To: design office
From: engineering manager
Subject: kick-off, radio-controlled tracked flail mower

Contractors who keep road, rail and canal banks need to mow slopes that are too steep to ride or walk. The operator will stand clear and steer by radio. The handheld transmitter is bought separately.

Targets:
- Cut 750 mm wide, with the cutting height settable from 30 to 75 mm.
- Drive at 5 km/h or more on the level. Climb, hold and cross 45 degree banks.
- Weigh no more than 400 kg. Press on soft ground with no more than 20 kPa, averaged over the tracks' footprint.
- Fit a trailer bay 2,100 mm long, 1,000 mm wide and 700 mm high with the cutter lowered.
- Carry the cutter clear over a 100 mm kerb at every height setting.
- Obey the transmitter at 100 m. If the signal is lost, or a stop button on the machine is pressed, the cutter must stop and the machine must hold its place on the bank.
- Pass the thrown-object test of ISO 17101-2.
- Let one person reach the blades at the roadside without a hoist, with a hand force of 200 N at most.
- Hang from a single crane hook.

Conditions: air up to 35 °C, wet grass, dust and hidden stones. Customers carry petrol, and their service contracts cover engines governed at 3,600 rpm and 12 V electrics. Keep to both.

We will build 300 a year. We are a sheet and tube fabricator with a small machine shop. There will be no casting or injection tooling, and each welded assembly must suit a simple jig that one welder can load.

The designer's answer:

## What a 45 degree bank asks

My mass budget is 330 kg, but the pieces add up to about 359 kg, so I size with 359 kg, or 3,522 N.

- **Climb:** 3,522 × sin 45° = 2,490 N. Another 350 N is allowed for rolling. At the sprocket's 103 mm drive radius that is 146 N m a side.
- **Side knock:** 5 kN at the foot of one track.
- **Jammed rotor:** the clutch slips at 110 N m, which is 2.2 kN of pull on a 100 mm pulley.
- **Hoist:** the whole weight on one eye.

## Moving power to two tracks and a head that floats

| Choice | Option | At the limits | Result |
|---|---|---|---|
| Track drive | Electric, 12 V | Climbing at half speed: 2,490 N × 0.69 m/s = 1.7 kW, or 143 A, against a 20 A charging coil | Out |
| | Gearbox with steering clutches | A declutched track has no drive on a side slope | Out |
| | One variable pump and motor per track | 7 cc × 3,600 rpm = 25 l/min each | Chosen |
| Rotor drive | Hydraulic motor | A quarter of 10.2 kW lost, plus 2 kW from the tracks, puts a 45 W/K cooler 100 K above the air | Out |
| | One belt from engine to head | Lifting changes the centre distance by 13 mm, or 27 mm of belt | Out |
| | Belts by way of a pulley on the lift axis | Centre distances never change | Chosen |
| Head lift | Hydraulic cylinder | Needs its own valve and a lock | Out |
| | Self-locking electric actuator | 18 A at 12 V | Chosen |

The engine stands between the tracks with the pumps behind it. The head leads, so most grass is cut before the tracks reach it. The tub is 490 mm wide. The head sits 15 mm left of centre to make room for its side belt.

## Keeping both tracks on the ground

Each track frame rocks 5 degrees either way between rubber buffers. Both pivots are one axle through the tub: a 40 × 5 tube with solid ends. In the side knock the 30 mm journal's root sees 1,761 N × 106 mm + 5,000 N × 113 mm = 752 N m, or 285 MPa. S355 yields at about 345 MPa, so this is a thin margin. The notch at the shoulder isn't in that sum: its radius and fatigue life have to be worked out before release.

At peak drive the track pulls the idler with 2 × 300 / 0.103 = 5.8 kN. That puts about 142 MPa in its 25 mm axle where it enters its plate, against 345 at yield. The weld there still needs a fatigue sum.

## Torque at each axis

| Axis | Needs | Has |
|---|---|---|
| Sprocket | 146 N m | 160 cc at 100 bar: 215 N m; 300 peak; brake 400 |
| Head lift | about 416 N m, less 136 from a gas strut | 6 kN × 95 mm = 570 N m |
| Rotor | what the engine gives | 27 × 118/100 = 32 N m at 3,050 rpm |
| Service tilt | about 170 N m, less 80 from a gas strut | one person |

The relief strut leaves (416 − 136) / 0.406 = 690 N on the head's roller. A 35 mm slot at the actuator's pin lets the head float over bumps.

## Cutting without throwing stones at people

Sixteen pairs of Y-flails sweep a radius of 148 mm at 47 m/s. A lost 75 g flail unbalances the rotor by about 0.8 kN. With the belt's pull, the busier 6305 bearing then carries about 2 kN, against a rating of 22. The hood, a slit front curtain, side chains and a rear flap close the head in. A bar keeps the curtain off the flails.

The roller sits in a frame that pivots past a plate with five notches. A sprung pin sets the height and a clamping lever takes up the play.

The 8PK belts carry about 2 kW a rib, or 16 kW. Full-power pull is 10.2 kW / 18.8 m/s = 540 N, plus 300 N in each run. The busiest jackshaft bearing then carries 1.7 kN and lasts (14/1.7)³ million turns, about 2,600 h.

## Heat, dust and petrol in one tub

The bonnet's grilles feed the engine. Rubber aprons close the front openings for arm, hoses and strut, so it does not breathe from behind the flails. A stainless duct leads its cooling air past the silencer and out on the right. The oil cooler passes 2 kW at 45 W/K, 44 K above the air. Two 6 mm ribs stiffen the floor beside the engine rails.

## Made by laser, brake, lathe and jig

At 300 a year, tabs, holes and outlines come free with laser cutting, and welded plates replace castings.

| Family | Material | Process and what it asks |
|---|---|---|
| Tub, walls, brackets | S235, S355 | Laser, brake, weld; relieved bends |
| Covers, guards | DC01, 1 to 2 mm | Laser, brake; most screw into clinched nuts |
| Cage | Stainless 304 | Bent and coped tube, 56 mm bends |
| Hood, side plates | S235, 3 and 4 mm | Laser, brake, weld |
| Track frames, wheels, rotor | S355 | Sawn, cut, turned; seats ground after welding |
| Jackshaft, counter axle, lift pins | C45 | Turned or sawn bar; jackshaft and lift pins ground |
| Pulleys | Free-cutting steel | Turned; keyways broached |
| Flails | 42CrMo4 | Cut, folded, hardened, ground |
| Curtain, flap, aprons | EPDM | Laser-cut sheet |
| Controller cover | ABS | Vacuum-formed over one simple tool |

Engine (420 cc, 10.4 kW), clutch-brake, tandem pump, motors, tracks, belts, tensioners, actuator, struts, cooler and radio are bought.

## Hoses, wires and the stop circuit

Three hoses a side are clamped to the floor and again at the rocker pivot, where the frame moves least. The loom is tied to welded bridges. Key, stop button and the receiver's stop contact lie in series. Opening any of them stops ignition and fuel, brakes the rotor and closes the track brakes. The heavy starter cable has no fuse, as is usual, and the lead to the relay box has none before the box. Both run in a tough braided sleeve from end to end, as a chafed cable could start a fire.

## Building it and reaching the blades

1. Weld and coat the chassis. Fit pumps and oil tank, then the engine from above, then the fuel tank.
2. Hang the arm, then the countershaft, whose pulley overhangs its bracket so that both belts come off with the arm in place.
3. Build the head complete, hinge it on, then fit the jackshaft and side belt.
4. Slide on the track units. Add loom, covers and cage.

For service the head unlatches and tilts 55 degrees about the jackshaft, so its belts stay on.

## Against the brief

| Target | Verdict |
|---|---|
| 750 mm cut | Met. The tracks are 860 mm wide, so passes must overlap |
| 30 to 75 mm height | Met: 24 to 83 |
| 5 km/h | Met by calculation: 5.8 on the level at 95 % pump delivery |
| 45° bank | Not met on wet grass. Drive and brakes suffice. Grip (friction of 1.0, and more when the head's roller bears weight), balance and engine oil pick-up to be tested. Rubber rarely grips wet grass that well, so the tracks need steel spikes, which will mark paving. They must stand on the inner lugs only, as the outer ones pass within 6 mm of the belt guard. About ten inner lugs a side are on the ground, so each spike must take 2,490 / 20 = 125 N. Their length and their hold in the rubber have to be worked out and tried on a wet bank. Nose up, the fuel outlet in the tank's front wall runs dry at about half full, so the tank needs a weighted pick-up hose |
| 400 kg | Met on the estimate of 359; to be weighed |
| 20 kPa | Met: 3,522 N / (2 × 0.150 × 0.735 m²) = 16 |
| 2,100 × 1,000 × 700 mm | Met: 1,899 × 880 × 599 |
| 100 mm kerb | Met: 126 at the highest cut |
| 100 m radio, safe stop | Receiver rated 300 m; both to be tested |
| ISO 17101-2 | To be tested |
| 200 N by hand | Estimated at 170 at most; to be tested |
| One hook | Not met: the solid crossbar sees 106 MPa with its ends held, 175 with them free, against 210, which is too little for lifting. A stronger one has to be worked out, with everything from the eye to the tub to match, and then proof-loaded. Until then the eye is for lashing only |
| 35 °C air | Oil near 79 °C if the cooler's air is at 35. It comes through the tub, past engine and pumps, so its warming must be added; to be tested |
| 3,600 rpm, 12 V | Met |
| Jigs for one welder | Not shown. The tub alone is 1.08 × 0.87 m² × 31.4 kg/m² = 30 kg; the jigs, and how one welder loads it, are still to be designed |

Trade-offs I accept:
- With the head raised and facing downhill, the machine tips at an estimated 45 degrees. The controller must therefore keep the head down on slopes over 20, and stop the tracks there until a raised head is down. It has no slope sensor or program for this yet. A limit of 40 would leave only 5 degrees, which a bump or a hard stop can use up; 20 leaves 25. Tilt and braking tests must show before release whether that is enough, or set a lower limit.
- Climbing takes power from the rotor, so crews must slow down on steep, heavy growth.
- Five litres of petrol last about an hour at full load.
- The hatch over the fuel cap is lifted by a flat tab, with 23 mm of finger room over the bonnet's slope. A raised handle would stand 7.5 mm above the cage and touch the ground first if the machine landed flat on its back. The hatch's knob ends 4.5 mm below the cage's top.
- Bolt heads under the belly are only 64 mm off the ground.

The model that follows has no track spikes, stronger hoisting parts, slope sensor or weighted fuel pick-up. All four hold up its release.

design.py (build123d, millimetres) builds the pieces and their assembly, and ends with product, the parts list, where each made piece names the folder of its shop programs. Its other words: bodies: what moves as one, the first standing still; joins: how the copies of a body hold; joints: a tree, each at 0 in the pose drawn; stops: copies that meet at the end of a range; loops: pins that close a linkage; couples: gears, screws, belts and cables; rolls: how it runs on the floor; springs: their two ends; order: each copy with the way it comes from, and how far; show: about six seconds of the product at work; along: threaded on before the wire is fixed; bends: pressed aside as the other moves; yearly: how many are made in a year; spec: the ratings, loads, sizes and flows of such a product; drives: what moves each axis; tools: tool points with their payload; harnesses: wires and cables with their ends, holds and runs, cut to length. Part 1 of 7:

FILE: design.py
"""Radio-controlled tracked flail mower, 750 mm cut: petrol engine, hydrostatic tracks, belt-driven rotor.

+x is rearward and -y the machine's left. A pair (x, z) is a point of the side view.
"""
import math

from build123d import *


LEFT, RIGHT = -1, 1
SIDES = (LEFT, RIGHT)
REAR, FRONT, UP, DOWN, ACROSS = (1, 0, 0), (-1, 0, 0), (0, 0, 1), (0, 0, -1), (0, 1, 0)
CLEAR = {4: 4.5, 6: 6.6, 8: 9, 10: 11, 12: 13.5}  # ISO 273 clearance holes
CLINCH = {4: (5.4, 7.9, 2), 6: (8.7, 11, 4)}  # self-clinching nuts: hole, body, height
CLINCH_HOLE = CLINCH[6][0]
WELD_GAP, TUBE_GAP = 0.3, 1.2  # a cut hole, and a raw tube's bore, over what is welded into it
PRESS = 0.02  # interference of a bearing's turning ring, and of a bush
SEAT_FLOAT = 0.5  # the second seat of a pair is this much deeper, so that clamping the inner rings leaves the balls free
WHEEL_BEARING = (20, 27, 42, 12)  # 6004-2RS: bore, inner ring, outside, width
IDLER_BEARING = (25, 32, 47, 12)  # 6005-2RS
SHAFT_BEARING = (25, 33.6, 52, 15)  # 6205-2RS
ROTOR_BEARING = (25, 36.6, 62, 17)  # 6305-RS, its one seal toward the flails


def polar(centre, radius, degrees):
    return (centre[0] + radius * math.cos(math.radians(degrees)), centre[1] + radius * math.sin(math.radians(degrees)))


def heading(a, b):
    return math.degrees(math.atan2(b[1] - a[1], b[0] - a[0]))


def toward(a, b, distance):
    return polar(a, distance, heading(a, b))


def plus(a, b):
    return (a[0] + b[0], a[1] + b[1])


def less(a, b):
    return (a[0] - b[0], a[1] - b[1])


def space(point, y):
    return Vector(point[0], y, point[1])


def way(degrees):
    """A direction of the side view."""
    return tuple(space(polar((0, 0), 1, degrees), 0))


# Rubber tracks, 150 x 72 x 30, and their wheels. The loop is 2160 long at its cores, and the sprocket's seats have their pitch
TRACK_Y, TRACK_W, TRACK_LINKS = 355, 150, 30
TREAD_H, CARCASS_T, TOP_RUN_R = 18, 15, 3600
CORE_D, CORE_PROUD = 22, 8  # steel cores that the sprocket drives
TRACK_BED = TREAD_H + CARCASS_T
WHEELBASE, SPROCKET_R, IDLER_R = 735, 100, 113  # radii of the track's inner face
SPROCKET = (-381, TRACK_BED + SPROCKET_R)
IDLER = (SPROCKET[0] + WHEELBASE, TRACK_BED + IDLER_R)
SPROCKET_TEETH, SPROCKET_TIP_R, WHEEL_T, WHEEL_WINDOWS = 9, 112, 15, 4
ROLLER_D, ROLLER_PITCH, ROLLER_DISC_T, ROLLER_GAP = 120, 177, 8, 52
ROLLER_SINK = 0.5  # into the rubber, under the machine's weight
ROLLERS = [(-15 + k * ROLLER_PITCH, TRACK_BED + ROLLER_D / 2 - ROLLER_SINK) for k in (-1, 0, 1)]
HUB_D, HUB_SHOULDER_D, ROLLER_HUB_L, END_HUB_L = 54, 58, 72, 50

# Track frames
ROCKER = (-103, 113)  # suspension pivot
ROCKER_SWING, ROCKER_BOSS_D, ROCKER_BOSS_L = 5, 50, 62
ROCKER_BUSH = (30, 38, 20, 46, 4)  # ISO 2795: bore, outside, length, flange, its thickness
BEAM_W, BEAM_H, BEAM_WALL, BEAM_X, BEAM_Y = 40, 80, 4, (-322, 300), 295
BEAM_TOP, FRAME_Y = ROCKER[1] + BEAM_H / 2, BEAM_Y + BEAM_W / 2
MOTOR_PLATE_T, MOTOR_PILOT, MOTOR_SHAFT = 8, 82.55, 32  # SAE A four-bolt flange
MOTOR_BOLTS = [polar((0, 0), 106.4 / 2, 45 + 90 * k) for k in range(4)]
MOTOR_PORTS = {"ahead": (20, 22, 154), "astern": (20, -14, 154), "brake": (43, 0, 120)}  # G 3/8, G 3/8, G 1/8: rearward, up, behind the flange
SLIDER_W, SLIDER_H, SLIDER_WALL, SLIDER_X = 30, 70, 3, (205, 388)  # stock section that telescopes in the seamless beam, whose bore is 30.7 x 70.4 at least
TENSION_TRAVEL, TAKE_UP, TENSION_Z, TENSION_BLOCK_X, TENSION_T = 30, 10, 171, 248, 15
BUFFER_D, BUFFER_H, BUFFER_STUD = 50, 40, 20  # the rear ones carry 1350 N at rest
BUFFERS_X = [ROCKER[0] + reach for reach in (-160, 160)]
SKIRT_Y, SKIRT_T, SKIRT_END_ANGLE = 415, 5, 30
SKIRT_TOP = [(-285, 115), (-105, 103), (75, 108), (265, 133)]
SKIRT_BOTTOM = [(-285, 60), (-105, 50), (75, 53), (265, 77)]
SKIRT_HOLE, SKIRT_HUMPS = (72, 90), (6, 6, 16)  # the humps' centres above the roller axles

# Chassis and covers
BODY_X, BODY_Y, FLOOR_Z, TUB_TOP, TUB_T, WALL_T = (-303, 565), 245, 75, 378, 4, 3
INNER_Y, DECK_Z, REAR_X = BODY_Y - TUB_T, FLOOR_Z + TUB_T, BODY_X[1] - WALL_T
PIVOT_TUBE_D, PIVOT_TUBE_WALL = 40, 5
PIVOT_INSET, PIVOT_SPIGOT, PIVOT_BEVEL = 20, 15, 4  # each stub's body passes the tub's wall and meets the tube this far inside
TUB_RIB, TUB_RIB_SIZE = (-54, 232), (38, 280, 3)
HOSE_WINDOW, ARM_WINDOW, BELT_SILL = ((143, 215), (DECK_Z + 6, 188)), ((184, 218), (205, 310)), 134  # (y, z) in the front wall
# Slit rubber aprons shut those windows and the gas strut's, so that the engine breathes through the bonnet and not from behind the flails
SIDE_APRON = [(120, 81), (239, 81), (239, 287), (221, 287), (221, 314), (199, 314), (199, 360), (175, 360), (175, 191), (142, 191), (142, 116), (120, 116)]
SIDE_APRON_SCREWS, HOSE_SLITS = [(132, 104), (228, 104), (228, 195), (228, 272), (185, 348)], [(161, 95, 181), (195, 110, 156)]
STRUT_APRON, STRUT_APRON_SCREWS = [(-114, 81), (-25, 81), (-25, 202), (-114, 202)], [(-103, 100), (-95, 192), (-52, 192), (-35, 100)]
APRON_T, SLIT_W = 3, 3
TOW_EYE_Y, TOW_EYE_TOP = 150, 138  # two lashing and towing eyes, 5 kN each
CROSS_MEMBER, CROSS_W, CROSS_H, CROSS_WALL = (-105, 354), 60, 40, 3
PANEL_T, COVER_T, PANEL_FOOT = 2, 1.5, 326
PANEL_SCREWS = [(x, 338) for x in (-175, 15, 205, 395, 540)]
NOSE = [(BODY_X[0], 382), (-140, 503)]
NOSE_SCREWS = [(-158, 467), (-250, 398)]
BONNET_Z, BONNET_X, BONNET_Y, BONNET_CHAMFER, BONNET_LIP = 578, 18, 203, 40, 12
BONNET_FRONT = polar(NOSE[1], COVER_T, 115)
BONNET_SLOPE = heading(BONNET_FRONT, (BONNET_X, BONNET_Z))
GRILLE_W, TOP_GRILLE, FRONT_GRILLE, GRILLE_LAP = 350, (148, 172), (-72, 108), 12  # middle, length
GRILLE_T = 1
BONNET_SCREWS = [(-153, y) for y in (-205, 205)]  # down the front slope, across
BONNET_KNOB, HATCH_TAB = (540, 70), ((385, 485), 226)  # the tab lies flat, and leaves 23 for fingers over the bonnet's slope
HATCH, FILLER_OPENING = ((308, 563), (18, 202)), ((320, 386), (28, 100))  # over the fuel cap and the dipstick
REAR_OPENING, REAR_GRILLE_SCREWS = ((-234, -152), (172, 290)), [(y, z) for y in (-220, -166) for z in (159, 303)]  # to the oil filter
BAY_X, BAY_Z, TRAY_Y = (-58, 473), (385, 500), -190
TRAY_SCREWS = [(x, 517) for x in (-20, 158, 210, 371, 410)]
GAUGE, GAUGE_W, GAUGE_H, GAUGE_PITCH = (533, 482), 26, 74, 48

# Cage, of polished tube
CAGE_D, CAGE_WALL, CAGE_BEND, CAGE_POST_D = 28, 2, 56, 25
UPPER_WALL = 4  # the upper rail is to carry the machine when it is hoisted, which is not allowed yet
UPPER_Y, UPPER_Z, LOWER_Y, LOWER_Z, CAGE_REAR, CAGE_REAR_Y = 272, 585, 308, 385, 666, 172
CAGE_BROW_X, CAGE_KNEE_X, CAGE_TOE_ANGLE, CAGE_TOE_L = -95, -285, 42, 130
POSTS_X, REAR_POST_Y, CROSSBAR_Z, COPE_SHORT = (-22, 458), 136, 500, 8
CAGE_PLATE_Y, CAGE_PLATE_T, CAGE_BOLT, CAGE_TAB_Y, CAGE_TAB_Z = 237.5, 5, (-350, 353), 80, 335

# Head; its points are measured from the rotor's axis
ROTOR, HEAD_Y, HOOD_W, HOOD_T, SIDE_T = (-836, 188), -15, 786, 3, 4
HEAD_HALF = HOOD_W / 2 + SIDE_T
HOOD = [(-335, 20), (-348, 56), (-333, 72), (-204, 77), (-84, 156), (36, 167), (148, 105), (184, 25), (178, -45)]
SIDE_FOOT, SIDE_LIP = [(125, -118), (-10, -146), (-275, -90)], 4  # the side plates stand proud of the hood's top
SHAFT_SLOT = [(0, 0), (0, -55), (-114, -133)]  # lets the rotor into the right plate
HEAD_TUBE_D, HEAD_TUBE_WALL, HEAD_TUBE_BEND = 30, 2, 60
GUARD = [(-11, -146), (-269, -90), (-368, 140)]
GUARD_STRIP = [(-287, 70), (-238, -41), (-12, -93), (-12, -150), (-268, -93), (-341, 66)]
GUARD_SCREWS = [(-288, 40), (-247, -52), (-136, -78), (-26, -104)]
GUARD_STRIP_T, CHAINS, CHAIN_FIRST, CHAIN_PITCH, CHAIN_DROP = 3, 5, 196, 18, 18  # along the guard from its rear end
CHAIN_LINKS, LINK_WIRE, LINK_PITCH, LINK_W = 3, 4, 19, 14  # DIN 5685 A
CURTAIN_T, CURTAIN_L, CURTAIN_SCREWS, CURTAIN_PITCH, CURTAIN_SCREW_DROP = 5, 238, 8, 107, 20
CURTAIN_BAR, CURTAIN_BAR_D = (-280, -45), 20  # a flap that is pushed in folds round it, and stays 25 off the flails
FLAP_L, FLAP_SCREWS, FLAP_PITCH = 72, 6, 144  # rubber flap over the roller
FRAME_PIVOT, FRAME_T, FRAME_PLAY, FRAME_RANGE, FRAME_STOP = (10, -100), 5, 0.5, (-4, 12), (155, 33)  # cuts 24 to 83 high
FRAME_PLATE = [(99, 72), (116, 92), (181, 48), (210, 85), (262, 7), (181, -183), (9, -156), (-2, -96), (93, -92), (178, 27), (120, 73), (106, 62)]
RIGHT_FRAME_PLATE = [*FRAME_PLATE[:8], (106, -99), *FRAME_PLATE[9:]]  # cut back round the belt tensioner
SKID, SKID_START = (142, 10, 4), 12  # length, width, thickness; along the foot of each plate
BOW = [(232, 18), (135, 183)]
HEAD_ROLLER_D, HEAD_ROLLER_WALL, HEAD_ROLLER_L = 76, 3, 760
HEAD_ROLLER = (168, HEAD_ROLLER_D / 2 - ROTOR[1])
RIB_T, RIB_Y, OUTER_RIB_Y = 6, 168, 306
TAPPED_T = 12  # plates that are tapped M8 or M10
RIB_EAR, RIB_EYE = [(2, 196), (46, 192), (94, 157), (104, 143), (165, 118)], (12, 181)
QUADRANT_Y, QUADRANT_T, QUADRANT_R, QUADRANT_ANGLE, LUG_T = -39, 6, 345, 70, 8
QUADRANT_BOLTS = [(190, 91), (202, 60)]
HEIGHT_CLAMP, CLAMP_STUD = polar(FRAME_PIVOT, QUADRANT_R, QUADRANT_ANGLE), 20
INDEX_R, INDEX_STEP, INDEX_PIN, INDEX_LIFT = 364, 4, 8, 7  # a sprung pin in one of five notches keeps the height
HEIGHT_INDEX = polar(FRAME_PIVOT, INDEX_R, QUADRANT_ANGLE)

# Rotor: 16 pairs of Y-flails in four balanced rows, 47 m/s at the tips
CUT_W, TIP_R, FLAIL_PIVOT_R, FLAIL_PITCH = 750, 148, 72, 45
FLAIL_ROWS = (0, 1, 2, 3, 2, 3, 0, 1, 2, 3, 0, 1, 0, 1, 2, 3)
FLAIL_T, FLAIL_W, FLAIL_ANGLE, FLAIL_BEND, FLAIL_BEVEL, FLAIL_LAND = 3, 35, 45, 8, 30, 0.5
FLAIL_SPLAY = (CUT_W - FLAIL_PITCH * (len(FLAIL_ROWS) - 1)) / 2 - FLAIL_T * math.cos(math.radians(FLAIL_ANGLE))
FLAIL_WING = FLAIL_SPLAY / math.sin(math.radians(FLAIL_ANGLE))
FLAIL_SHANK = TIP_R - FLAIL_PIVOT_R - FLAIL_SPLAY
FLAIL_BUSH_D, FLAIL_BUSH_L, FLAIL_LUG_T, FLAIL_PLAY = 15, 8, 5, 1.5
ROTOR_D, ROTOR_WALL, ROTOR_L, ROTOR_DISC_T, STUB_D, JOURNAL_D = 88.9, 4, 698, 8, 32, ROTOR_BEARING[0]
INNER_DISC_AT, PLUG_WELDS, PLUG_WELD_D, PLUG_LAND = ROTOR_L / 2 - 52, 4, 10, 16  # each inner disc is plug welded through the tube, between the rows of lugs
WRAP_D, WRAP_WALL, WRAP_L = 120, 2, 33
UNIT_D, UNIT_T, UNIT_L, UNIT_SEAT = 110, 15, 32, 9  # bearing housing: flange, its thickness, length, floor of the seat
UNIT_FLOAT, GREASE_PORT, UNIT_CLIP = 2, (0, 26), (65, 2)  # the left bearing stands off that floor; groove and thickness of the right one's DIN 472 ring
UNIT_BOLTS = [(x, z) for x in (-32, 32) for z in (-32, 32)]
GREASE_NIPPLE = (0, 17)  # in the left side plate
ROTOR_SEAL = (32, 42, 4)  # lip seal outside the right bearing: shaft, seat, width

# Lift arm, service hinge and its latch
LIFT, LIFT_RANGE, AXLE_D = (-262, 245), (-7, 20), 25
PIN_SHANK_D, COLLAR_D, COLLAR_PLATE = 20, 44, (90, 78)  # each cheek has its own pin, drawn against a collar in the tub's doubled wall
JACK, SERVICE_TILT = (-564, 262), 55  # jackshaft and service hinge
HEAD_JACK = less(JACK, ROTOR)
CHEEK_Y, CHEEK_T, BOSS_L, ARM_BOSS_D, HINGE_BOSS_D, HINGE_D, HINGE_BUSH_D = 199, 8, 25, 44, 78, 60, 65
HINGE_PLAY, SHIM_T = 0.3, 2  # for bosses that a jig holds in line; shims of 1 to 3 take up the tub's width
ARM_BUSH = (25, 32, 25, 39, 3.5)  # ISO 2795
CHEEK = [(-262, 275), (-564, 310), (-604, 235), (-525, 140), (-461, 148), (-445, 215), (-420, 228), (-330, 228), (-262, 215)]
LIFT_STOP_D, LIFT_STOP_L, LIFT_STOP_REACH = 20, 42, 100  # a pin in each cage lug, which the cheek meets at full lift
ARM_TUBE, ARM_TUBE_D, ARM_TUBE_WALL, ARM_TUBE_Y = (-495, 160), 50, 4, 209
ACTUATOR_REAR, ACTUATOR_FRONT, ACTUATOR_Y, ACTUATOR_PIN, FLOAT = (-160, 375), (-490, 301), 30, 12, 35  # run out, it lets the roller fall 50 and rise 80
FLOAT_DIP = 12  # degrees that the slot falls off the rod's line: the actuator sinks away from the housing as the head floats up
ACTUATOR_L = math.dist(ACTUATOR_REAR, ACTUATOR_FRONT)
TRUNNION_L, SECTOR_T, NOTCH_R, NOTCH_ANGLE = 26, 8, 54, 22
SECTOR_RIM = [(30, -70), (64, 2), (64, 33), (92, 57), (92, 87), (30, 170)]  # radius, angle
TRUNNION_SCREWS = [polar((0, 0), 20, 45 + 90 * k) for k in range(4)]
TRUNNION_HOLE, TRUNNION_SINK = 10.5, 22.4  # ISO 10642 M10
SECTOR_Y = HEAD_Y - RIB_Y - RIB_T / 2 - TRUNNION_L - SECTOR_T / 2
LATCH_PIVOT, LATCH_Y, LATCH_T, LATCH_SWING = (-490, 222), -227, 6, 45
# Lever, hub and link are a fork round the sector: the 10 kN of a head that is driven into a bank put 115 MPa in the pawl and 85 in the post
LINK_Y, PAWL_D, PAWL_END_D, LATCH_POST_D, LATCH_HUB = -208, 16, 12, 25, (36, 32)  # the hub's body and spigots
FORK_W, LATCH_CLIP = LINK_Y - LATCH_Y + LATCH_T, (23.9, 1.2)  # groove and thickness of a DIN 471 ring
LATCH_SERVICE, LATCH_HOOK = 26, 2  # in the service notch the lever stays back, clear of the bow, and the head settles into a hook
PAWL = polar(JACK, NOTCH_R, NOTCH_ANGLE)
LATCH_HANDLE, GRIP_L = [(-553, 275), (-590, 418)], 92
STRUT_POST, STRUT_Y = (-345, 240), -239
# Two 1000 N gas struts: one takes 136 of the head's 416 N m off the roller, one 80 of the service tilt's 170 N m off the hand
LIFTER_L, LIFTER_STROKE, LIFTER_REACH = 270, 90, 21
LIFTERS = {"relief": ((-238, 100), (-455, 150), -75), "tilt": ((-375, 250), (-568, 175), HEAD_Y - RIB_Y + RIB_T / 2 + LIFTER_REACH)}  # tube's eye, rod's eye, y
SPRING_POST, SPRING_Y, SPRING_D, SPRING_WIRE = (-290, 297), -260, 26, 4
SPRING_POST_D, SPRING_GROOVE = 12, 9  # the posts that it is hooked on
SPRING_L = math.dist(SPRING_POST, LATCH_PIVOT) + SPRING_GROOVE + SPRING_WIRE
SPRING_FREE, SPRING_COILS = 198, 38

# Belt housing on the arm
HOUSING_KINK, HOUSING_SLOPE, HOUSING_L, HOUSING_NOSE_L, HOUSING_H = (-446, 340), 23.5, 268, 182, 125
HOUSING_Y, HOUSING_W, HOUSING_CHAMFER = 60, 160, (30, 38)
HOUSING_SKIRT = [(231, 10), (156, -30), (121, -65), (121, -HOUSING_H)]  # from the kink
HOUSING_SCREWS = [(-510, 235), (-478, 235)]
LAMP_ALONG, LAMP_Y, LAMP_STUD = 82, 92, 16
INSPECTION_ALONG, INSPECTION_SIZE, INSPECTION_SCREWS = 36, (54, 70), [(x, y) for x in (-20, 20) for y in (-28, 28)]
BELLY = [(-628, 213), (-565, 116.5), (-340, 116.5), (-277, 180)]  # the pan that shuts it from below
BELLY_PADS, CARRIER_T = [(-480, y) for y in (-64, 64)], 10
PULLEY_GUARD, PULLEY_GUARD_Y = [(BODY_X[0], 192), (-333, 208), (-333, 282), (BODY_X[0], 298)], (143, 174)  # beside it, over the counter pulley
HEAD_SWITCH, HEAD_SWITCH_L = (-653, 229), 50  # senses the hood in the mowing position

# Belt drives: ribbed belts in ISO 9982 PK grooves, about 2 kW a rib
CRANK, PUMP, CRANK_D, PUMP_SHAFT = (215, 235), (460, 235), 25.4, 20
PULLEY_D, ROTOR_PULLEY_D, PULLEY_HALF, PUMP_PULLEY_HALF = 100, 118, 16.5, 13
GROOVE_W, GROOVE_ANGLE, GROOVE_DEPTH, GROOVE_PITCH = 3.2, 40, 3.3, 3.56
CUTTER_RIBS, PUMP_RIBS = ([(k - (count - 1) / 2) * GROOVE_PITCH for k in range(count)] for count in (8, 6))
BELT_BACK, BELT_DEPTH = 2.6, 2
PUMP_BELT_Y, ENGINE_BELT_Y, ARM_BELT_Y, SIDE_BELT_Y = 112, 145, 99.5, 411
COUNTER_Y, COUNTER_HALF = (ARM_BELT_Y + ENGINE_BELT_Y) / 2, (ENGINE_BELT_Y - ARM_BELT_Y) / 2 + PULLEY_HALF
# The counter pulley overhangs its bracket: both belts come off its free end through a gap of 11, with the arm left on its pins
COUNTER_BRACKET = [(-255, DECK_Z), (-150, DECK_Z), (-150, 240), *(plus(CROSS_MEMBER, (x, -CROSS_H / 2)) for x in (20, -24)), (-275, 276), (-255, 215)]
COUNTER_SEAT_Y, COUNTER_PILOT = 72, 6
JACK_Y, JACK_HOUSING_D, JACK_HOUSING_BORE, JACK_HOUSING_L = (ARM_BELT_Y + SIDE_BELT_Y) / 2, 65, 45, 226
PULLEY_RECESS, END_PLATE_T = 11, 5
JACKSHAFT_HALF = SIDE_BELT_Y - JACK_Y + PULLEY_HALF - PULLEY_RECESS - 1
JACK_KEY_AT = JACKSHAFT_HALF - 20
JACK_BOLTS = [polar((0, 0), 47, 30 + 120 * k) for k in range(3)]
# A spring arm presses an 80 wheel on the back of each slack run (PK bears 70), for about 300 N in it. Swung back, it frees 14 of belt or more; the ribs need 7
TENSIONER_D, TENSIONER_ARM, TENSIONER_CASE, TENSIONER_PEG = 80, 75, (56, 36), 18
# Each arm points so that the spring turns it the same way about its bolt, and each case stands 9 or more off its belt
TENSIONERS = {"Pump": ((318, 268), 24), "Engine": ((-20, 206), 196), "Arm": ((-425, 213), -22), "Side": (plus(ROTOR, (140, -10)), 223)}  # wheel, way to the arm's pivot
KEYS = {32: (10, 8, 5, 45), 25.4: (6.35, 6.35, 3.6, 70), 25: (8, 7, 4, 32), 20: (6, 6, 3.5, 25)}  # shaft: key's width, height, depth, length
BELT_GUARD = [(-95, -30), (-95, 35), (-35, 74), (272, 142), (330, 108), (330, 58), (315, 33), (123, -102), (-40, -78)]  # cut back for the rocking track
BELT_GUARD_Y, BELT_GUARD_H, BELT_GUARD_POSTS = 431.5, 41, [(-78, 0), (93, 52)]
GUARD_BACK = [(60, 98), (270, 144.5), (329, 108), (329, 58), (315, 34), (288, 10), (150, -86.5), (140, 18), (60, 18)]  # behind the side plate
GUARD_BACK_SCREWS, GUARD_BACK_POST, GUARD_BACK_RIM = [(71, 40), (71, 72)], (204, 60), 14

# Engine bay
ENGINE_Y, ENGINE_RAIL_W, ENGINE_RAIL_T, ENGINE_FOOT_T = 95, 44, 20, 20
ENGINE_FEET = [(x, y) for x in (-112, 112) for y in (-148, -45)]  # from the shaft's flange
# A rib from wall to wall beside each rail keeps the engine's modes on its bed far above its firing frequency; the track hoses pass under two arches
FLOOR_RIB_TOP, FLOOR_RIB_REACH = 165, ENGINE_FEET[-1][0] + (ENGINE_RAIL_W + RIB_T) / 2
HOSE_Y, HOSE_ARCHES, HOSE_ARCH_TOP = (-205, 160), [(-229, -177), (130, 198)], 136
SUMP_PLUG, DIPSTICK, CRANK_THREAD = (0, -95), (135, -33), (11.11, 1.27)  # 7/16-20 UNF
# Cooling: the engine's fan draws about 0.15 m3/s from the bay, which the bonnet's grilles keep full of fresh air, and blows it through the cylinder's cowl.
# Chute and duct lead all of it round the silencer and out through the right panel, 55 K warmer at full load; none comes back to the fan or the tanks.
DUCT, DUCT_Z, DUCT_T = [(-55, 237), (-55, -8), (135, -8), (345, 237)], (400, 522), 1.5
MOUTH_Y, MOUTH_LIP, DUCT_SEAL = 235, 12, (360, 10, 6)  # roof and floor end in lips, which press sponge strips on the panel
CHUTE, CHUTE_X = [(73, 203), (178, DUCT_Z[0])], (-37, 117)  # (y, z) of its back
SHIELD_SCREWS, DUCT_LIP, DUCT_SCREW_RUNS = [(-10, 35), (-10, 80), (90, 58)], 24, (25, 200)
# The duct stands on the crankcase by a stay and is screwed to the silencer: its first mode is at 76 Hz, above the engine's 60
DUCT_STAY, STAY_T, STAY_BOLTS = [(85, 272), (106, 272), (135, 325), (226, 382), (226, DUCT_Z[0]), (85, DUCT_Z[0])], 4, [(139, 286), (139, 320)]
LOCK_WASHER = (10.8, 6.5, 1.8)  # DIN 25201 pair for M6
EXHAUST, EXHAUST_D, EXHAUST_Y = (40, 455), 28, 232
TAIL_D, TAIL_WALL, TAIL_Y, TAIL_SCREWS = 42, 1.5, (205, 268), [(-38, 0), (38, 0)]  # the jet draws cooling air through it
PUMP_Y, PUMP_BRACKET_T, PUMP_BOLTS = 75, 8, [(0, -53.2), (0, 53.2)]  # SAE A two-bolt flange
PUMP_SECTIONS, PUMP_L, PUMP_HALF, PUMP_PORTS = (-170, -65), 225, 52, {"ahead": 36, "astern": 0, "brake": -32}
SWASH_SCREWS, SWASH_SWING, SWASH_SQUARE = [(0, -36), (0, 36)], 16, 10
CLUTCH_STAY = (CRANK[0] + 86, CRANK[1])
SHELF_X, SHELF_HALF, SHELF_Z, SHELF_LUG_Y = (372, 554), 232, 358, 215
SHELF_SCREWS = [(x, s * SHELF_LUG_Y) for s, row in zip(SIDES, ((415, 470), (425, 470))) for x in row]
OIL_X, OIL_Y, OIL_TOP, OIL_FILLER = (486, REAR_X), (-228, 228), 530, (508, 30)  # 3.9 l at the middle of the gauge, 4.7 at its top
OIL_PORTS, OIL_EARS_Y, OIL_EARS_Z = [(532, -95), (532, -50)], (-180, 180), (342, 545)  # suction, return
OIL_SCREWS, OIL_THREAD, OIL_BOSS_D = [(y, z) for y in OIL_EARS_Y for z in OIL_EARS_Z], 22, 28
BAFFLE = [(-72.5, SHELF_Z + WALL_T), (-72.5, 392), (130, 400)]  # (y, z); the returning oil goes 400 round it, and sheds its air on the way
COOLER, COOLER_SIDE, COOLER_DEPTH = (-20, 215), 190, (40, 90)  # (y, z) on the rear wall; depth of the core, and with the fan
COOLER_SCREWS, COOLER_SOCKET = [(y, z) for y in (-113, 113) for z in (-60, 60)], (-8, 72, 80)
COOLER_PORTS = [(OIL_PORTS[0][0] - BODY_X[1], y, -60) for y in (30, -30)]  # in, out
COOLER_GUARD = [(515, FLOOR_Z), (567, FLOOR_Z), (667, 108), (667, 313), (BODY_X[1], 313), (BODY_X[1], 360)]  # a bumper and skid, 12 behind the fan and within the cage's length
COOLER_GUARD_W, COOLER_GUARD_T = 196, 5
COOLER_GUARD_FEET, COOLER_GUARD_BOLTS = [(535, COOLER[0] + y) for y in (-70, 70)], [(y, 345) for y in (-35, 35)]
FUEL, FUEL_SIZE, FUEL_STRAP_X = (429, 35), (102, 320, 170), 398
FUEL_CAP, FUEL_CAP_D, FUEL_OUTLET, FUEL_VALVE_L = (18, 90), 56, (-FUEL_SIZE[0] / 2 - 8, -5, 30), 44
FUEL_VENT, VENT_BARB = (18, 0), (-22, 0, 15)  # the cap is sealed; the tank breathes into the air cleaner through a float valve that fuel shuts
SPILL_D, SPILL_DRAIN_Z, SPILL_PIPE, GROMMET_HOLE = 110, 16, (10, 1, 20), 14  # collar round the filler; its pipe's diameter, wall, bend
FILLER = (*plus(FUEL, FUEL_CAP), SHELF_Z + FUEL_SIZE[2])
SPILL_DROP = (FILLER[0], 217)  # it ends under the floor, far from the silencer and the switches
SPILL_PATH = [(FILLER[0], FILLER[1] + SPILL_D / 2 - 3, FILLER[2] + SPILL_DRAIN_Z), (*SPILL_DROP, FILLER[2] + SPILL_DRAIN_Z), (*SPILL_DROP, FLOOR_Z - 6)]
BATTERY, BATTERY_Z, BATTERY_SIZE, BATTERY_STRAP_X = (-181, -120), 203, (87, 175, 155), -196  # beside the belt housing: with the covers off it lifts straight out
BATTERY_POSTS, TERMINAL_D, TERMINAL_H = [(28, -72), (28, 72)], 16, 6  # plus, minus; the strap passes 22 from them
STRAP_W, STRAP_FOOT, PAD_T, PAD_FITTED = 25, 24, 5, 3.4  # foam under the straps
STOP_BUTTON, KEY_SWITCH, PANEL_HOLE = (0, 553), (-130, 553), 22.3  # (y, z) on the rear wall; IEC 60947-5-1 hole
RELAY_BOX_Y, RELAY_SCREWS = -165, [(0, -52), (0, 52)]

# Receiver and controller in the left bay
RECEIVER, RECEIVER_SIZE, RECEIVER_SCREWS, RECEIVER_SOCKET = (147, 440), (106, 104, 46), [(-35, 0), (35, 0)], (0, -26)
CONTROLLER, CONTROLLER_SIZE, GASKET_T = (318, 441), (204, 110, 45.6), 5
BOARD_SIZE, BOARD_T, BOARD_GAP = (180, 92), 1.6, 12
BOARD_HOLES = [(x, z) for x in (-83, 83) for z in (-39, 39)]
HEADER_WINDOW = ((-3, -18), 148, 30)  # middle, width, height
HEADERS, HEADER_H = [(4, -65, 19), (8, -31, 34), (12, 15, 43), (6, 56, 24)], 24  # sealed Deutsch DT15 headers: ways, place, width
SHELL_T, SHELL_DRAFT, SHELL_R, SEAL_T = 2, 3, 6, 1.2  # the controller's cover

# Clamps of the track hoses: foot, the way it stands, the way the hoses run
CLIP_BORE, CLIP_T, CLIP_SCREW = 30, 3, (0, 28)
HOSE_D = {"ahead": 15, "astern": 15, "brake": 9}
HOSE_CLIPS = [((230, HOSE_Y[0], DECK_Z), UP, REAR), ((ROCKER[0], -INNER_Y, 155), ACROSS, FRONT),
              ((230, HOSE_Y[1], DECK_Z), UP, REAR), ((ROCKER[0], INNER_Y, 155), (0, -1, 0), REAR)]

# Bridges that the loom is tied to: what each is welded on, its foot, the way it stands, the way it runs
BRIDGE_L, BRIDGE_H, BRIDGE_W, BRIDGE_FOOT = 24, 16, 10, 14
HOUSING_TIE = polar(polar(HOUSING_KINK, 175, HOUSING_SLOPE), COVER_T, HOUSING_SLOPE - 90)
BRIDGES = {
    "actuator": ("Cross member", (CROSS_MEMBER[0], -70, CROSS_MEMBER[1] + CROSS_H / 2), UP, ACROSS),
    "arm": ("Cross member", (CROSS_MEMBER[0], 100, CROSS_MEMBER[1] + CROSS_H / 2), UP, ACROSS),
    "pumps": ("Tank shelf", (386, -140, SHELF_Z - WALL_T), DOWN, ACROSS),
    "valve": ("Tank shelf", (386, -40, SHELF_Z - WALL_T), DOWN, ACROSS),
    "clutch": ("Tank shelf", (386, 160, SHELF_Z - WALL_T), DOWN, ACROSS),
    "belt": ("Tank shelf", (386, 45, SHELF_Z - WALL_T), DOWN, ACROSS),
    "riser": ("Oil tank shell", (OIL_X[0], -160, 490), FRONT, UP),
    "switches": ("Oil tank shell", (497, -65, OIL_TOP), UP, ACROSS),
    "controller": ("Equipment tray", (205, TRAY_Y + PANEL_T, 470), ACROSS, REAR),
    "relay": ("Equipment tray", (50, TRAY_Y + PANEL_T, 455), ACROSS, REAR),
    "starter": ("Equipment tray", (205, TRAY_Y + PANEL_T, 395), ACROSS, REAR),
    "battery": ("Equipment tray", (-5, TRAY_Y + PANEL_T, 395), ACROSS, REAR),
    "earth": ("Equipment tray", (50, TRAY_Y + PANEL_T, 420), ACROSS, REAR),
    "lamp": ("Belt housing", tuple(space(HOUSING_TIE, LAMP_Y)), way(HOUSING_SLOPE - 90), way(HOUSING_SLOPE)),
    "head": ("Housing nose", (-500, 68, HOUSING_KINK[1] - COVER_T), DOWN, REAR),
}


# Ways of drawing that many pieces share

BASE = (Align.CENTER, Align.CENTER, Align.MIN)


def rounded(points, radii, close=False):
    """Edges through the points, each corner rounded by its radius."""
    points, knots = [Vector(p) for p in points], []
    for k, (p, radius) in enumerate(zip(points, radii)):
        if not radius or not close and k in (0, len(points) - 1):
            knots.append((p, None, p))
            continue
        back, on = (points[k - 1] - p).normalized(), (points[(k + 1) % len(points)] - p).normalized()
        half = math.radians(back.get_angle(on)) / 2
        reach = radius / math.tan(half)
        knots.append((p + back * reach, p + (back + on).normalized() * (radius / math.sin(half) - radius), p + on * reach))
    edges = []
    for k, (start, middle, end) in enumerate(knots):
        if middle is not None:
            edges.append(Edge.make_three_point_arc(start, middle, end))
        if close or k < len(knots) - 1:
            edges.append(Edge.make_line(end, knots[(k + 1) % len(knots)][0]))
    return edges


def polygon(points, radius=0):
    return Face(Wire(rounded(points, radius if isinstance(radius, list) else [radius] * len(points), close=True)))


def discs(diameter, points, mode=Mode.ADD):
    with Locations(*points):
        Circle(diameter / 2, mode=mode)


def holes(diameter, points=((0, 0),)):
    discs(diameter, points, Mode.SUBTRACT)


def slot(a, b, width, mode=Mode.SUBTRACT):
    with Locations(toward(a, b, math.dist(a, b) / 2)):
        SlotCenterToCenter(math.dist(a, b), width, rotation=heading(a, b), mode=mode)


def tensioner_pivot(name, origin=(0, 0), back=0):
    wheel, turn = TENSIONERS[name]
    return less(polar(wheel, TENSIONER_ARM - back, turn), origin)


def tensioner_holes(name, origin, bolt):
    """For a tensioner's bolt, and for the peg that takes its spring's torque."""
    holes(bolt, [tensioner_pivot(name, origin)])
    holes(8.4, [tensioner_pivot(name, origin, TENSIONER_PEG)])


def window(u, v, radius):
    add(polygon([(u[0], v[0]), (u[1], v[0]), (u[1], v[1]), (u[0], v[1])], radius), mode=Mode.SUBTRACT)


def rod(diameter, a, b, mode=Mode.ADD):
    a, b = Vector(a), Vector(b)
    add(Solid.make_cylinder(diameter / 2, (b - a).length, Plane(a, z_dir=b - a)), mode=mode)


def pierce(diameter, points, along, reach=6):
    """Holes through the sheet that lies within reach of each point."""
    along = Vector(along)
    add([Solid.make_cylinder(diameter / 2, 2 * reach, Plane(Vector(p) - along * reach, z_dir=along)) for p in points], mode=Mode.SUBTRACT)


def block(x, y, z, radius=0, along=None, mode=Mode.ADD):
    """A box between limits; its edges along one axis, or all of them, are rounded."""
    box = Solid.make_box(x[1] - x[0], y[1] - y[0], z[1] - z[0], Plane((x[0], y[0], z[0])))
    add(box.fillet(radius, box.edges().filter_by(along) if along else box.edges()) if radius else box, mode=mode)


def about(size, middle=0):
    return (middle - size / 2, middle + size / 2)


def stepped(start, outside, inside=(), edge=0.5):
    """Half section of a turned piece from z = start: steps (diameter, up to z) outside and inside, outer corners chamfered."""
    def stairs(steps):
        levels = [start, *(z for _, z in steps)]
        return [Vector(d / 2, 0, z) for k, (d, _) in enumerate(steps) for z in levels[k:k + 2]]

    corners, points = stairs(outside) + stairs(inside or [(0, outside[-1][1])])[::-1], []
    for k, p in enumerate(corners):
        back, on = corners[k - 1] - p, corners[(k + 1) % len(corners)] - p
        if p.X and back.cross(on).Y > 0 and min(back.length, on.length) > 2 * edge:
            points += [p + back.normalized() * edge, p + on.normalized() * edge]
        else:
            points.append(p)
    return polygon(points)


def folded(points, t, radius):
    """Section of a folded sheet: one face runs through the points, and the metal lies to its right."""
    points = [Vector(p) for p in points]
    ways = [(b - a).normalized() for a, b in zip(points, points[1:])]
    pairs = list(zip([ways[0], *ways], [*ways, ways[-1]]))
    other = [p + (a + b).cross(Vector(0, 0, 1)) * (t / (1 + a.dot(b))) for p, (a, b) in zip(points, pairs)]
    outer = [a.cross(b).Z < 0 for a, b in pairs[1:-1]]
    return polygon(points + other[::-1], [0, *(radius + t * o for o in outer), 0, 0, *(radius + t * (not o) for o in outer[::-1]), 0])


def sheet(face, normal, t):
    """The first flat of a folded piece, behind its outer face."""
    extrude(face, amount=t, dir=-Vector(normal))
    return Plane(face.center(), z_dir=normal)


def flange(flat, corners, t, radius):
    """Folds a flange off a flat. The corners outline its outer face, the first two on the fold; the fold's ends are relieved."""
    a, b, face, normal = Vector(corners[0]), Vector(corners[1]), polygon(corners), flat.z_dir
    along = (b - a).normalized()
    out = normal.cross(along) * math.copysign(1, normal.cross(along).dot(a - flat.origin))
    way = along.cross(face.center() - a).cross(along).normalized()
    angle = math.atan2(-way.dot(normal), way.dot(out))
    facing = normal * math.cos(angle) + out * math.sin(angle)
    depth = radius + t if angle > 0 else -radius
    back = depth * math.tan(angle / 2)
    p, q = a - along * 3 * t, b + along * 3 * t
    extrude(polygon([p, q, q - out * back, p - out * back]), amount=t, dir=-normal, mode=Mode.SUBTRACT)
    p, q = a - out * back, b - out * back
    revolve(polygon([p, q, q - normal * t, p - normal * t]), Axis(p - normal * depth, normal.cross(out) * angle), abs(math.degrees(angle)))
    p, q = a + way * back, b + way * back
    extrude(polygon([p, q, *corners[2:]]), amount=t, dir=-facing)
    return Plane(face.center(), z_dir=facing)


def pan(points, height, t):
    """A flat on z = 0 with a rim folded down from every edge."""
    top = sheet(polygon(points), (0, 0, 1), t)
    for a, b in zip(points, points[1:] + points[:1]):
        a, b = toward(a, b, 2.2 * t), toward(b, a, 2.2 * t)
        flange(top, [a, b, (*b, -height), (*a, -height)], t, t)


def hat(span, height, t, width=STRAP_W, foot=STRAP_FOOT):
    """A strap over something span wide and height high, with a foot at each side."""
    half, toe = span / 2, span / 2 + foot
    section = folded([(toe, 0), (half, 0), (half, height), (-half, height), (-half, 0), (-toe, 0)], t, t)
    extrude(Plane.YZ * section, amount=width / 2, both=True)


def bent_tube(points, diameter, wall, radius):
    path = Wire(rounded(points, [radius] * len(points)))
    end = Plane(points[0], z_dir=Vector(points[1]) - Vector(points[0]))
    sweep(Face(Wire.make_circle(diameter / 2, end), [Wire.make_circle(diameter / 2 - wall, end)] if wall else []), path)


def mirrored(points):
    """The left half of a path, carried on through its right half."""
    return [*points, *((x, -y, z) for x, y, z in points[::-1])]


def round_tube(diameter, wall, length):
    with BuildPart() as tube:
        with BuildSketch():
            Circle(diameter / 2)
            holes(diameter - 2 * wall)
        extrude(amount=length / 2, both=True)
    return tube.part


def box_tube(plane, width, height, wall, span):
    outer, inner = (polygon([(-w, -h), (w, -h), (w, h), (-w, h)], r) for w, h, r in ((width / 2, height / 2, 2 * wall), (width / 2 - wall, height / 2 - wall, wall)))
    extrude(plane.offset(span[0]) * Face(outer.outer_wire(), [inner.outer_wire()]), amount=span[1] - span[0], dir=plane.z_dir)


def ring(outside, bore, t):
    with BuildPart() as flat:
        with BuildSketch():
            Circle(outside / 2)
            holes(bore)
        extrude(amount=t)
    return flat.part


def flat_bar(length, width, t):
    with BuildPart() as bar:
        with BuildSketch():
            Rectangle(length, width)
        extrude(amount=t)
    return bar.part


def key_seat(shaft, z):
    """A closed keyway in the +x side of a shaft along z."""
    width, height, depth, length = KEYS[shaft]
    seat = Plane((shaft / 2 - depth, 0, z), x_dir=(0, 0, 1), z_dir=(1, 0, 0))
    block((seat.origin.X, shaft), about(width), about(length - width, z), mode=Mode.SUBTRACT)
    for end in about(length - width):
        rod(width, seat.from_local_coords((end, 0, 0)), seat.from_local_coords((end, 0, height)), Mode.SUBTRACT)


def keyway_top(shaft):
    _, height, depth, _ = KEYS[shaft]
    return shaft / 2 + height - depth + 0.3


def keyway(shaft):
    block((0, keyway_top(shaft)), about(KEYS[shaft][0]), (-100, 100), mode=Mode.SUBTRACT)


def wedge(above):
    """Half the width of a belt groove at a height above the pulley's rim."""
    return GROOVE_W / 2 + above * math.tan(math.radians(GROOVE_ANGLE / 2))


def grooves(diameter, places):
    for z in places:
        corners = [(diameter / 2 + h, 0, z + s * wedge(h)) for h, s in ((-GROOVE_DEPTH, -1), (0.3, -1), (0.3, 1), (-GROOVE_DEPTH, 1))]
        revolve(polygon(corners), Axis.Z, mode=Mode.SUBTRACT)


# Track units

def track_line(grow):
    """The loop of the track, grow outside its inner face, from the sprocket's front."""
    span, a, b = math.dist(SPROCKET, IDLER), TOP_RUN_R - SPROCKET_R, TOP_RUN_R - IDLER_R
    idler, sprocket = less(IDLER, SPROCKET), (0, 0)
    centre = polar(sprocket, a, heading(SPROCKET, IDLER) - math.degrees(math.acos((a * a + span * span - b * b) / (2 * a * span))))
    front, rear = heading(centre, sprocket), heading(centre, idler)
    arcs = [(sprocket, SPROCKET_R, 180, 270), (idler, IDLER_R, -90, rear), (centre, TOP_RUN_R, rear, front), (sprocket, SPROCKET_R, front, 180)]
    edges = [Edge.make_three_point_arc(*(polar(c, r + grow, angle) for angle in (start, (start + end) / 2, end))) for c, r, start, end in arcs]
    return Wire([edges[0], Edge.make_line(edges[0] @ 1, edges[1] @ 0), *edges[1:]])


def make_rubber_track():
    sunk = CORE_D / 2 - CORE_PROUD
    line, cores = track_line(0), track_line(sunk)
    stations = [Plane(cores @ (k / TRACK_LINKS / 2), x_dir=cores % (k / TRACK_LINKS / 2), z_dir=(0, 0, 1)).location * Pos(0, sunk) for k in range(2 * TRACK_LINKS)]

    def lug(*levels):
        return Solid.make_loft([Wire.make_polygon([(-half, y, z0), (half, y, z0), (half, y, z1), (-half, y, z1)]) for y, half, z0, z1 in levels], ruled=True)

    horns = [lug((-2, 16, s * 11, s * 24), (20, 7, s * 13, s * 20)) for s in SIDES]
    core = Solid.make_cylinder(CORE_D / 2, 30, Plane((0, CORE_PROUD - CORE_D / 2, -15))).fuse(*horns)
    treads = [lug((3 - CARCASS_T, 19, s * 12, s * (TRACK_W / 2 - 1)), (-TRACK_BED, 8, s * 16, s * 52)) for s in SIDES]
    with BuildPart() as track:
        extrude(Face(track_line(CARCASS_T), [line]), amount=TRACK_W / 2, both=True)
        with Locations(*stations[1::2]):
            Box(50, 3 * CARCASS_T, 20, mode=Mode.SUBTRACT)  # for the sprocket's teeth
        add([place * core for place in stations[::2]] + [place * treads[k % 2] for k, place in enumerate(stations)])
    return track.part


def wheel_windows(radius, width, sweep_angle, first):
    for k in range(WHEEL_WINDOWS):
        middle = first + k * 360 / WHEEL_WINDOWS
        SlotArc(Edge.make_three_point_arc(*(polar((0, 0), radius, middle + d) for d in (-sweep_angle / 2, 0, sweep_angle / 2))), width, mode=Mode.SUBTRACT)


def make_sprocket():
    seat, flank = CORE_D / 2 + 1, 50
    apex = (SPROCKET_R - CORE_PROUD + seat - seat / math.sin(math.radians(flank)), 0)
    with BuildPart() as sprocket:
        with BuildSketch():
            Circle(SPROCKET_TIP_R)
            with PolarLocations(0, SPROCKET_TEETH, start_angle=180):
                add(polygon([polar(apex, 45, flank), apex, polar(apex, 45, -flank)], [0, seat, 0]), mode=Mode.SUBTRACT)
            wheel_windows(61, 30, 34, 42)
            holes(HUB_D + WELD_GAP)
        extrude(amount=WHEEL_T / 2, both=True)
    return sprocket.part


def make_sprocket_hub():
    with BuildPart() as hub:
        revolve(stepped(-END_HUB_L / 2, [(HUB_SHOULDER_D, -WHEEL_T / 2), (HUB_D, END_HUB_L / 2)], [(MOTOR_SHAFT, END_HUB_L / 2)]), Axis.Z)
        keyway(MOTOR_SHAFT)
    return hub.part


def make_idler_wheel():
    with BuildPart() as wheel:
        with BuildSketch():
            Circle(IDLER_R - CORE_PROUD)
            wheel_windows(56, 27, 30, 3)
            holes(HUB_D + WELD_GAP)
        extrude(amount=WHEEL_T / 2, both=True)
    return wheel.part


def two_seats(bearing, length, fit=-PRESS):
    """The bore of a hub with a bearing flush at each end."""
    _, _, outside, width = bearing
    return [(outside + fit, width - length / 2), (outside - 6, length / 2 - width - SEAT_FLOAT), (outside + fit, length / 2)]


def make_idler_hub():
    with BuildPart() as hub:
        revolve(stepped(-END_HUB_L / 2, [(HUB_SHOULDER_D, -WHEEL_T / 2), (HUB_D, END_HUB_L / 2)], two_seats(IDLER_BEARING, END_HUB_L)), Axis.Z)
    return hub.part


def make_roller_hub():
    with BuildPart() as hub:
        outside = [(HUB_D, -ROLLER_GAP / 2), (HUB_SHOULDER_D, ROLLER_GAP / 2), (HUB_D, ROLLER_HUB_L / 2)]
        revolve(stepped(-ROLLER_HUB_L / 2, outside, two_seats(WHEEL_BEARING, ROLLER_HUB_L)), Axis.Z)
    return hub.part


def make_roller_disc():
    return ring(ROLLER_D, HUB_D + WELD_GAP, ROLLER_DISC_T)


def wheel_axle(bearing, start, collar, end, thread):
    """A stub axle about the track's middle: welded spigot, collar, journal and tapped end."""
    bore, inner = bearing[:2]
    with BuildPart() as axle:
        revolve(stepped(start, [(bore - 0.1, collar[0]), (inner - 1, collar[1]), (bore - 0.01, end)], [(0, end - 32), (thread, end)]), Axis.Z)
    return axle.part


def make_roller_axle():
    return wheel_axle(WHEEL_BEARING, FRAME_Y - BEAM_W - TRACK_Y, (FRAME_Y - TRACK_Y, -ROLLER_HUB_L / 2), SKIRT_Y - SKIRT_T - TRACK_Y - 0.5, 10)


def make_idler_axle():
    start = BEAM_Y + SLIDER_W / 2 - TRACK_Y
    return wheel_axle(IDLER_BEARING, start, (start + LUG_T, -END_HUB_L / 2), END_HUB_L / 2 - 0.5, 10)


def sleeve(outside, bore, length):
    with BuildPart() as spacer:
        revolve(stepped(0, [(outside, length)], [(bore, length)], 0.3), Axis.Z)
    return spacer.part

def centred_spacer(bearing, hub_length):
    """It lies between two inner rings; its collar keeps it on the hub's axis until the axle is in."""
    bore, _, outside, width = bearing
    length = hub_length - 2 * width
    with BuildPart() as spacer:
        revolve(stepped(0, [(bore + 6, length - 8), (outside - 6.5, length - 3), (bore + 6, length)], [(bore + 0.5, length)]), Axis.Z)
    return spacer.part


def make_roller_spacer():
    return centred_spacer(WHEEL_BEARING, ROLLER_HUB_L)


def make_idler_spacer():
    return centred_spacer(IDLER_BEARING, END_HUB_L)


def make_outer_spacer():
    return sleeve(26, 20.5, SKIRT_Y - SKIRT_T - TRACK_Y - ROLLER_HUB_L / 2)


def make_track_beam():
    with BuildPart() as beam:
        box_tube(Plane.YZ, BEAM_H, BEAM_W, BEAM_WALL, [x - ROCKER[0] for x in BEAM_X])
        pierce(WHEEL_BEARING[0], [less(p, ROCKER) for p in ROLLERS], (0, 0, 1), BEAM_W)
        pierce(ROCKER_BOSS_D + WELD_GAP, [(0, 0)], (0, 0, 1), BEAM_W)
    return beam.part


def make_rocker_boss():
    with BuildPart() as boss:
        revolve(stepped(0, [(ROCKER_BOSS_D, ROCKER_BOSS_L)], [(ROCKER_BUSH[1] - PRESS, ROCKER_BOSS_L)]), Axis.Z)
    return boss.part


def make_motor_plate():
    low, high = (z - SPROCKET[1] for z in about(BEAM_H - 16, ROCKER[1]))
    with BuildPart() as plate:
        with BuildSketch():
            add(polygon([(-56, -56), (120, low), (120, high), (74, high), (56, 56), (-56, 56)], 12))
            holes(MOTOR_PILOT + 0.25)
            holes(CLEAR[10], MOTOR_BOLTS)
        extrude(amount=MOTOR_PLATE_T / 2, both=True)
    return plate.part


def make_track_motor():
    with BuildPart() as motor:
        block(about(102), about(102), (-20, 0), 12, Axis.Z)
        rod(MOTOR_PILOT, (0, 0, 0), (0, 0, 6))
        rod(98, (0, 0, -20), (0, 0, -72))  # spring-applied brake
        block(about(86), about(86), (-140, -72), 18, Axis.Z)  # gerotor set
        block((-41, MOTOR_PORTS["ahead"][0]), about(82), (-168, -140), 5, Axis.Z)  # end cover with the ports
        pierce(10, [(*p, -10) for p in MOTOR_BOLTS], (0, 0, 1), 10)
        rod(38.1, (0, 0, -40), (0, 0, 6), Mode.SUBTRACT)
    return motor.part


MOTOR_SHAFT_END = TRACK_Y - FRAME_Y + END_HUB_L / 2 - 1


def make_track_motor_shaft():
    middle, end = TRACK_Y - FRAME_Y, MOTOR_SHAFT_END
    with BuildPart() as shaft:
        revolve(stepped(-40, [(38, middle - END_HUB_L / 2), (MOTOR_SHAFT - 0.02, end)], [(0, end - 26), (12, end)]), Axis.Z)
        key_seat(MOTOR_SHAFT, middle)
    return shaft.part


def make_tension_slider():
    with BuildPart() as slider:
        box_tube(Plane.YZ, SLIDER_H, SLIDER_W, SLIDER_WALL, (0, SLIDER_X[1] - SLIDER_X[0]))
    return slider.part


def make_idler_plate():
    front, low = BEAM_X[1] + TENSION_TRAVEL - IDLER[0], ROCKER[1] - IDLER[1] - 28
    with BuildPart() as plate:
        with BuildSketch():
            add(polygon([(front, low), (28, low), (28, 26), (front, 40)], 5))
            holes(IDLER_BEARING[0] + 0.2)
        extrude(amount=LUG_T / 2, both=True)
    return plate.part


def tension_plate(foot, hole):
    with BuildPart() as plate:
        with BuildSketch():
            add(polygon([(-15, foot - TENSION_Z), (15, foot - TENSION_Z), (15, 17), (-15, 17)], [0, 0, 6, 6]))
            holes(hole)
        extrude(amount=TENSION_T)
    return plate.part


def make_tension_block():
    return tension_plate(BEAM_TOP, 12.5)


def make_tension_lug():
    return tension_plate(ROCKER[1] + SLIDER_H / 2, 12)


def make_left_outer_beam():
    with BuildSketch() as face:
        add(polygon(SKIRT_BOTTOM + SKIRT_TOP[::-1]))
        discs(56, [(x, z + rise) for (x, z), rise in zip(ROLLERS, SKIRT_HUMPS)])
        fillet([v for v in face.vertices() if v.Y > ROLLERS[0][1] and min(abs(v.X - x) for x, _ in ROLLERS) < 30], 14)
        holes(CLEAR[10], ROLLERS)
        holes(CLEAR[8], [SKIRT_HOLE])
    with BuildPart() as beam:
        web = sheet(face.face(), (0, 0, 1), SKIRT_T)
        for end, length in ((0, -52), (-1, 34)):
            (x, top), (_, low) = SKIRT_TOP[end], SKIRT_BOTTOM[end]
            tip, inward = x + length * math.cos(math.radians(SKIRT_END_ANGLE)), -abs(length) * math.sin(math.radians(SKIRT_END_ANGLE))
            flange(web, [(x, low), (x, top), (tip, top - 4, inward), (tip, low + 10, inward)], SKIRT_T, 6)
    return beam.part


def make_right_outer_beam():
    left = make_left_outer_beam()
    with BuildPart() as beam:
        mirror(left, Plane.XY)
    return beam.part


def make_rubber_buffer():
    with BuildPart() as buffer:
        Cylinder(BUFFER_D / 2, BUFFER_H, align=BASE)
        fillet(buffer.edges().sort_by(Axis.Z)[0], 8)
        rod(10, (0, 0, BUFFER_H), (0, 0, BUFFER_H + BUFFER_STUD))
    return buffer.part


# Chassis

def strap_screws(centre, size, x):
    return [(x, y) for y in about(size[1] + STRAP_FOOT + 4, centre[1])]


BATTERY_SCREWS = strap_screws((0, 0), BATTERY_SIZE, BATTERY_STRAP_X - BATTERY[0])


def make_tub():
    section = folded([(BODY_Y, TUB_TOP), (BODY_Y, FLOOR_Z), (-BODY_Y, FLOOR_Z), (-BODY_Y, TUB_TOP)], TUB_T, 5)
    with BuildPart() as tub:
        extrude(Plane.YZ.offset(BODY_X[0]) * section, amount=BODY_X[1] - BODY_X[0], dir=(1, 0, 0))
        for diameter, points in ((PIVOT_TUBE_D + WELD_GAP, [ROCKER]), (PIN_SHANK_D + 1, [LIFT]), (CLEAR[6], PANEL_SCREWS)):
            pierce(diameter, [space(p, s * BODY_Y) for p in points for s in SIDES], (0, 1, 0))
        pierce(10 + WELD_GAP, [space(SPRING_POST, -BODY_Y)], (0, 1, 0))
        pierce(CLEAR[8], [space(CLUTCH_STAY, BODY_Y)], (0, 1, 0))
        for foot, up, along in HOSE_CLIPS:
            pierce(CLEAR[6], [Plane(foot, along, up).from_local_coords(CLIP_SCREW)], up)
        pierce(20, [(x, y, FLOOR_Z) for x in (-260, 20, PUMP[0]) for y in (-190, 190)], (0, 0, 1))  # drains, one under the oil filter
        pierce(50, [(*plus((CRANK[0], ENGINE_Y), SUMP_PLUG), FLOOR_Z)], (0, 0, 1))  # to the sump's plug
        pierce(CLEAR[12], [(*plus((CRANK[0], ENGINE_Y), p), FLOOR_Z) for p in ENGINE_FEET], (0, 0, 1))
        pierce(CLEAR[10], [(*p, FLOOR_Z) for p in COOLER_GUARD_FEET], (0, 0, 1))
        pierce(GROMMET_HOLE, [(*SPILL_DROP, FLOOR_Z)], (0, 0, 1))
    return tub.part


def wall_foot():
    """The lower edge of an end wall, clear of the tub's bends."""
    return [(-INNER_Y, DECK_Z + 6), (6 - INNER_Y, DECK_Z), (INNER_Y - 6, DECK_Z), (INNER_Y, DECK_Z + 6)]


APRON_SCREWS = [(s * y, z) for s in SIDES for y, z in SIDE_APRON_SCREWS] + STRUT_APRON_SCREWS
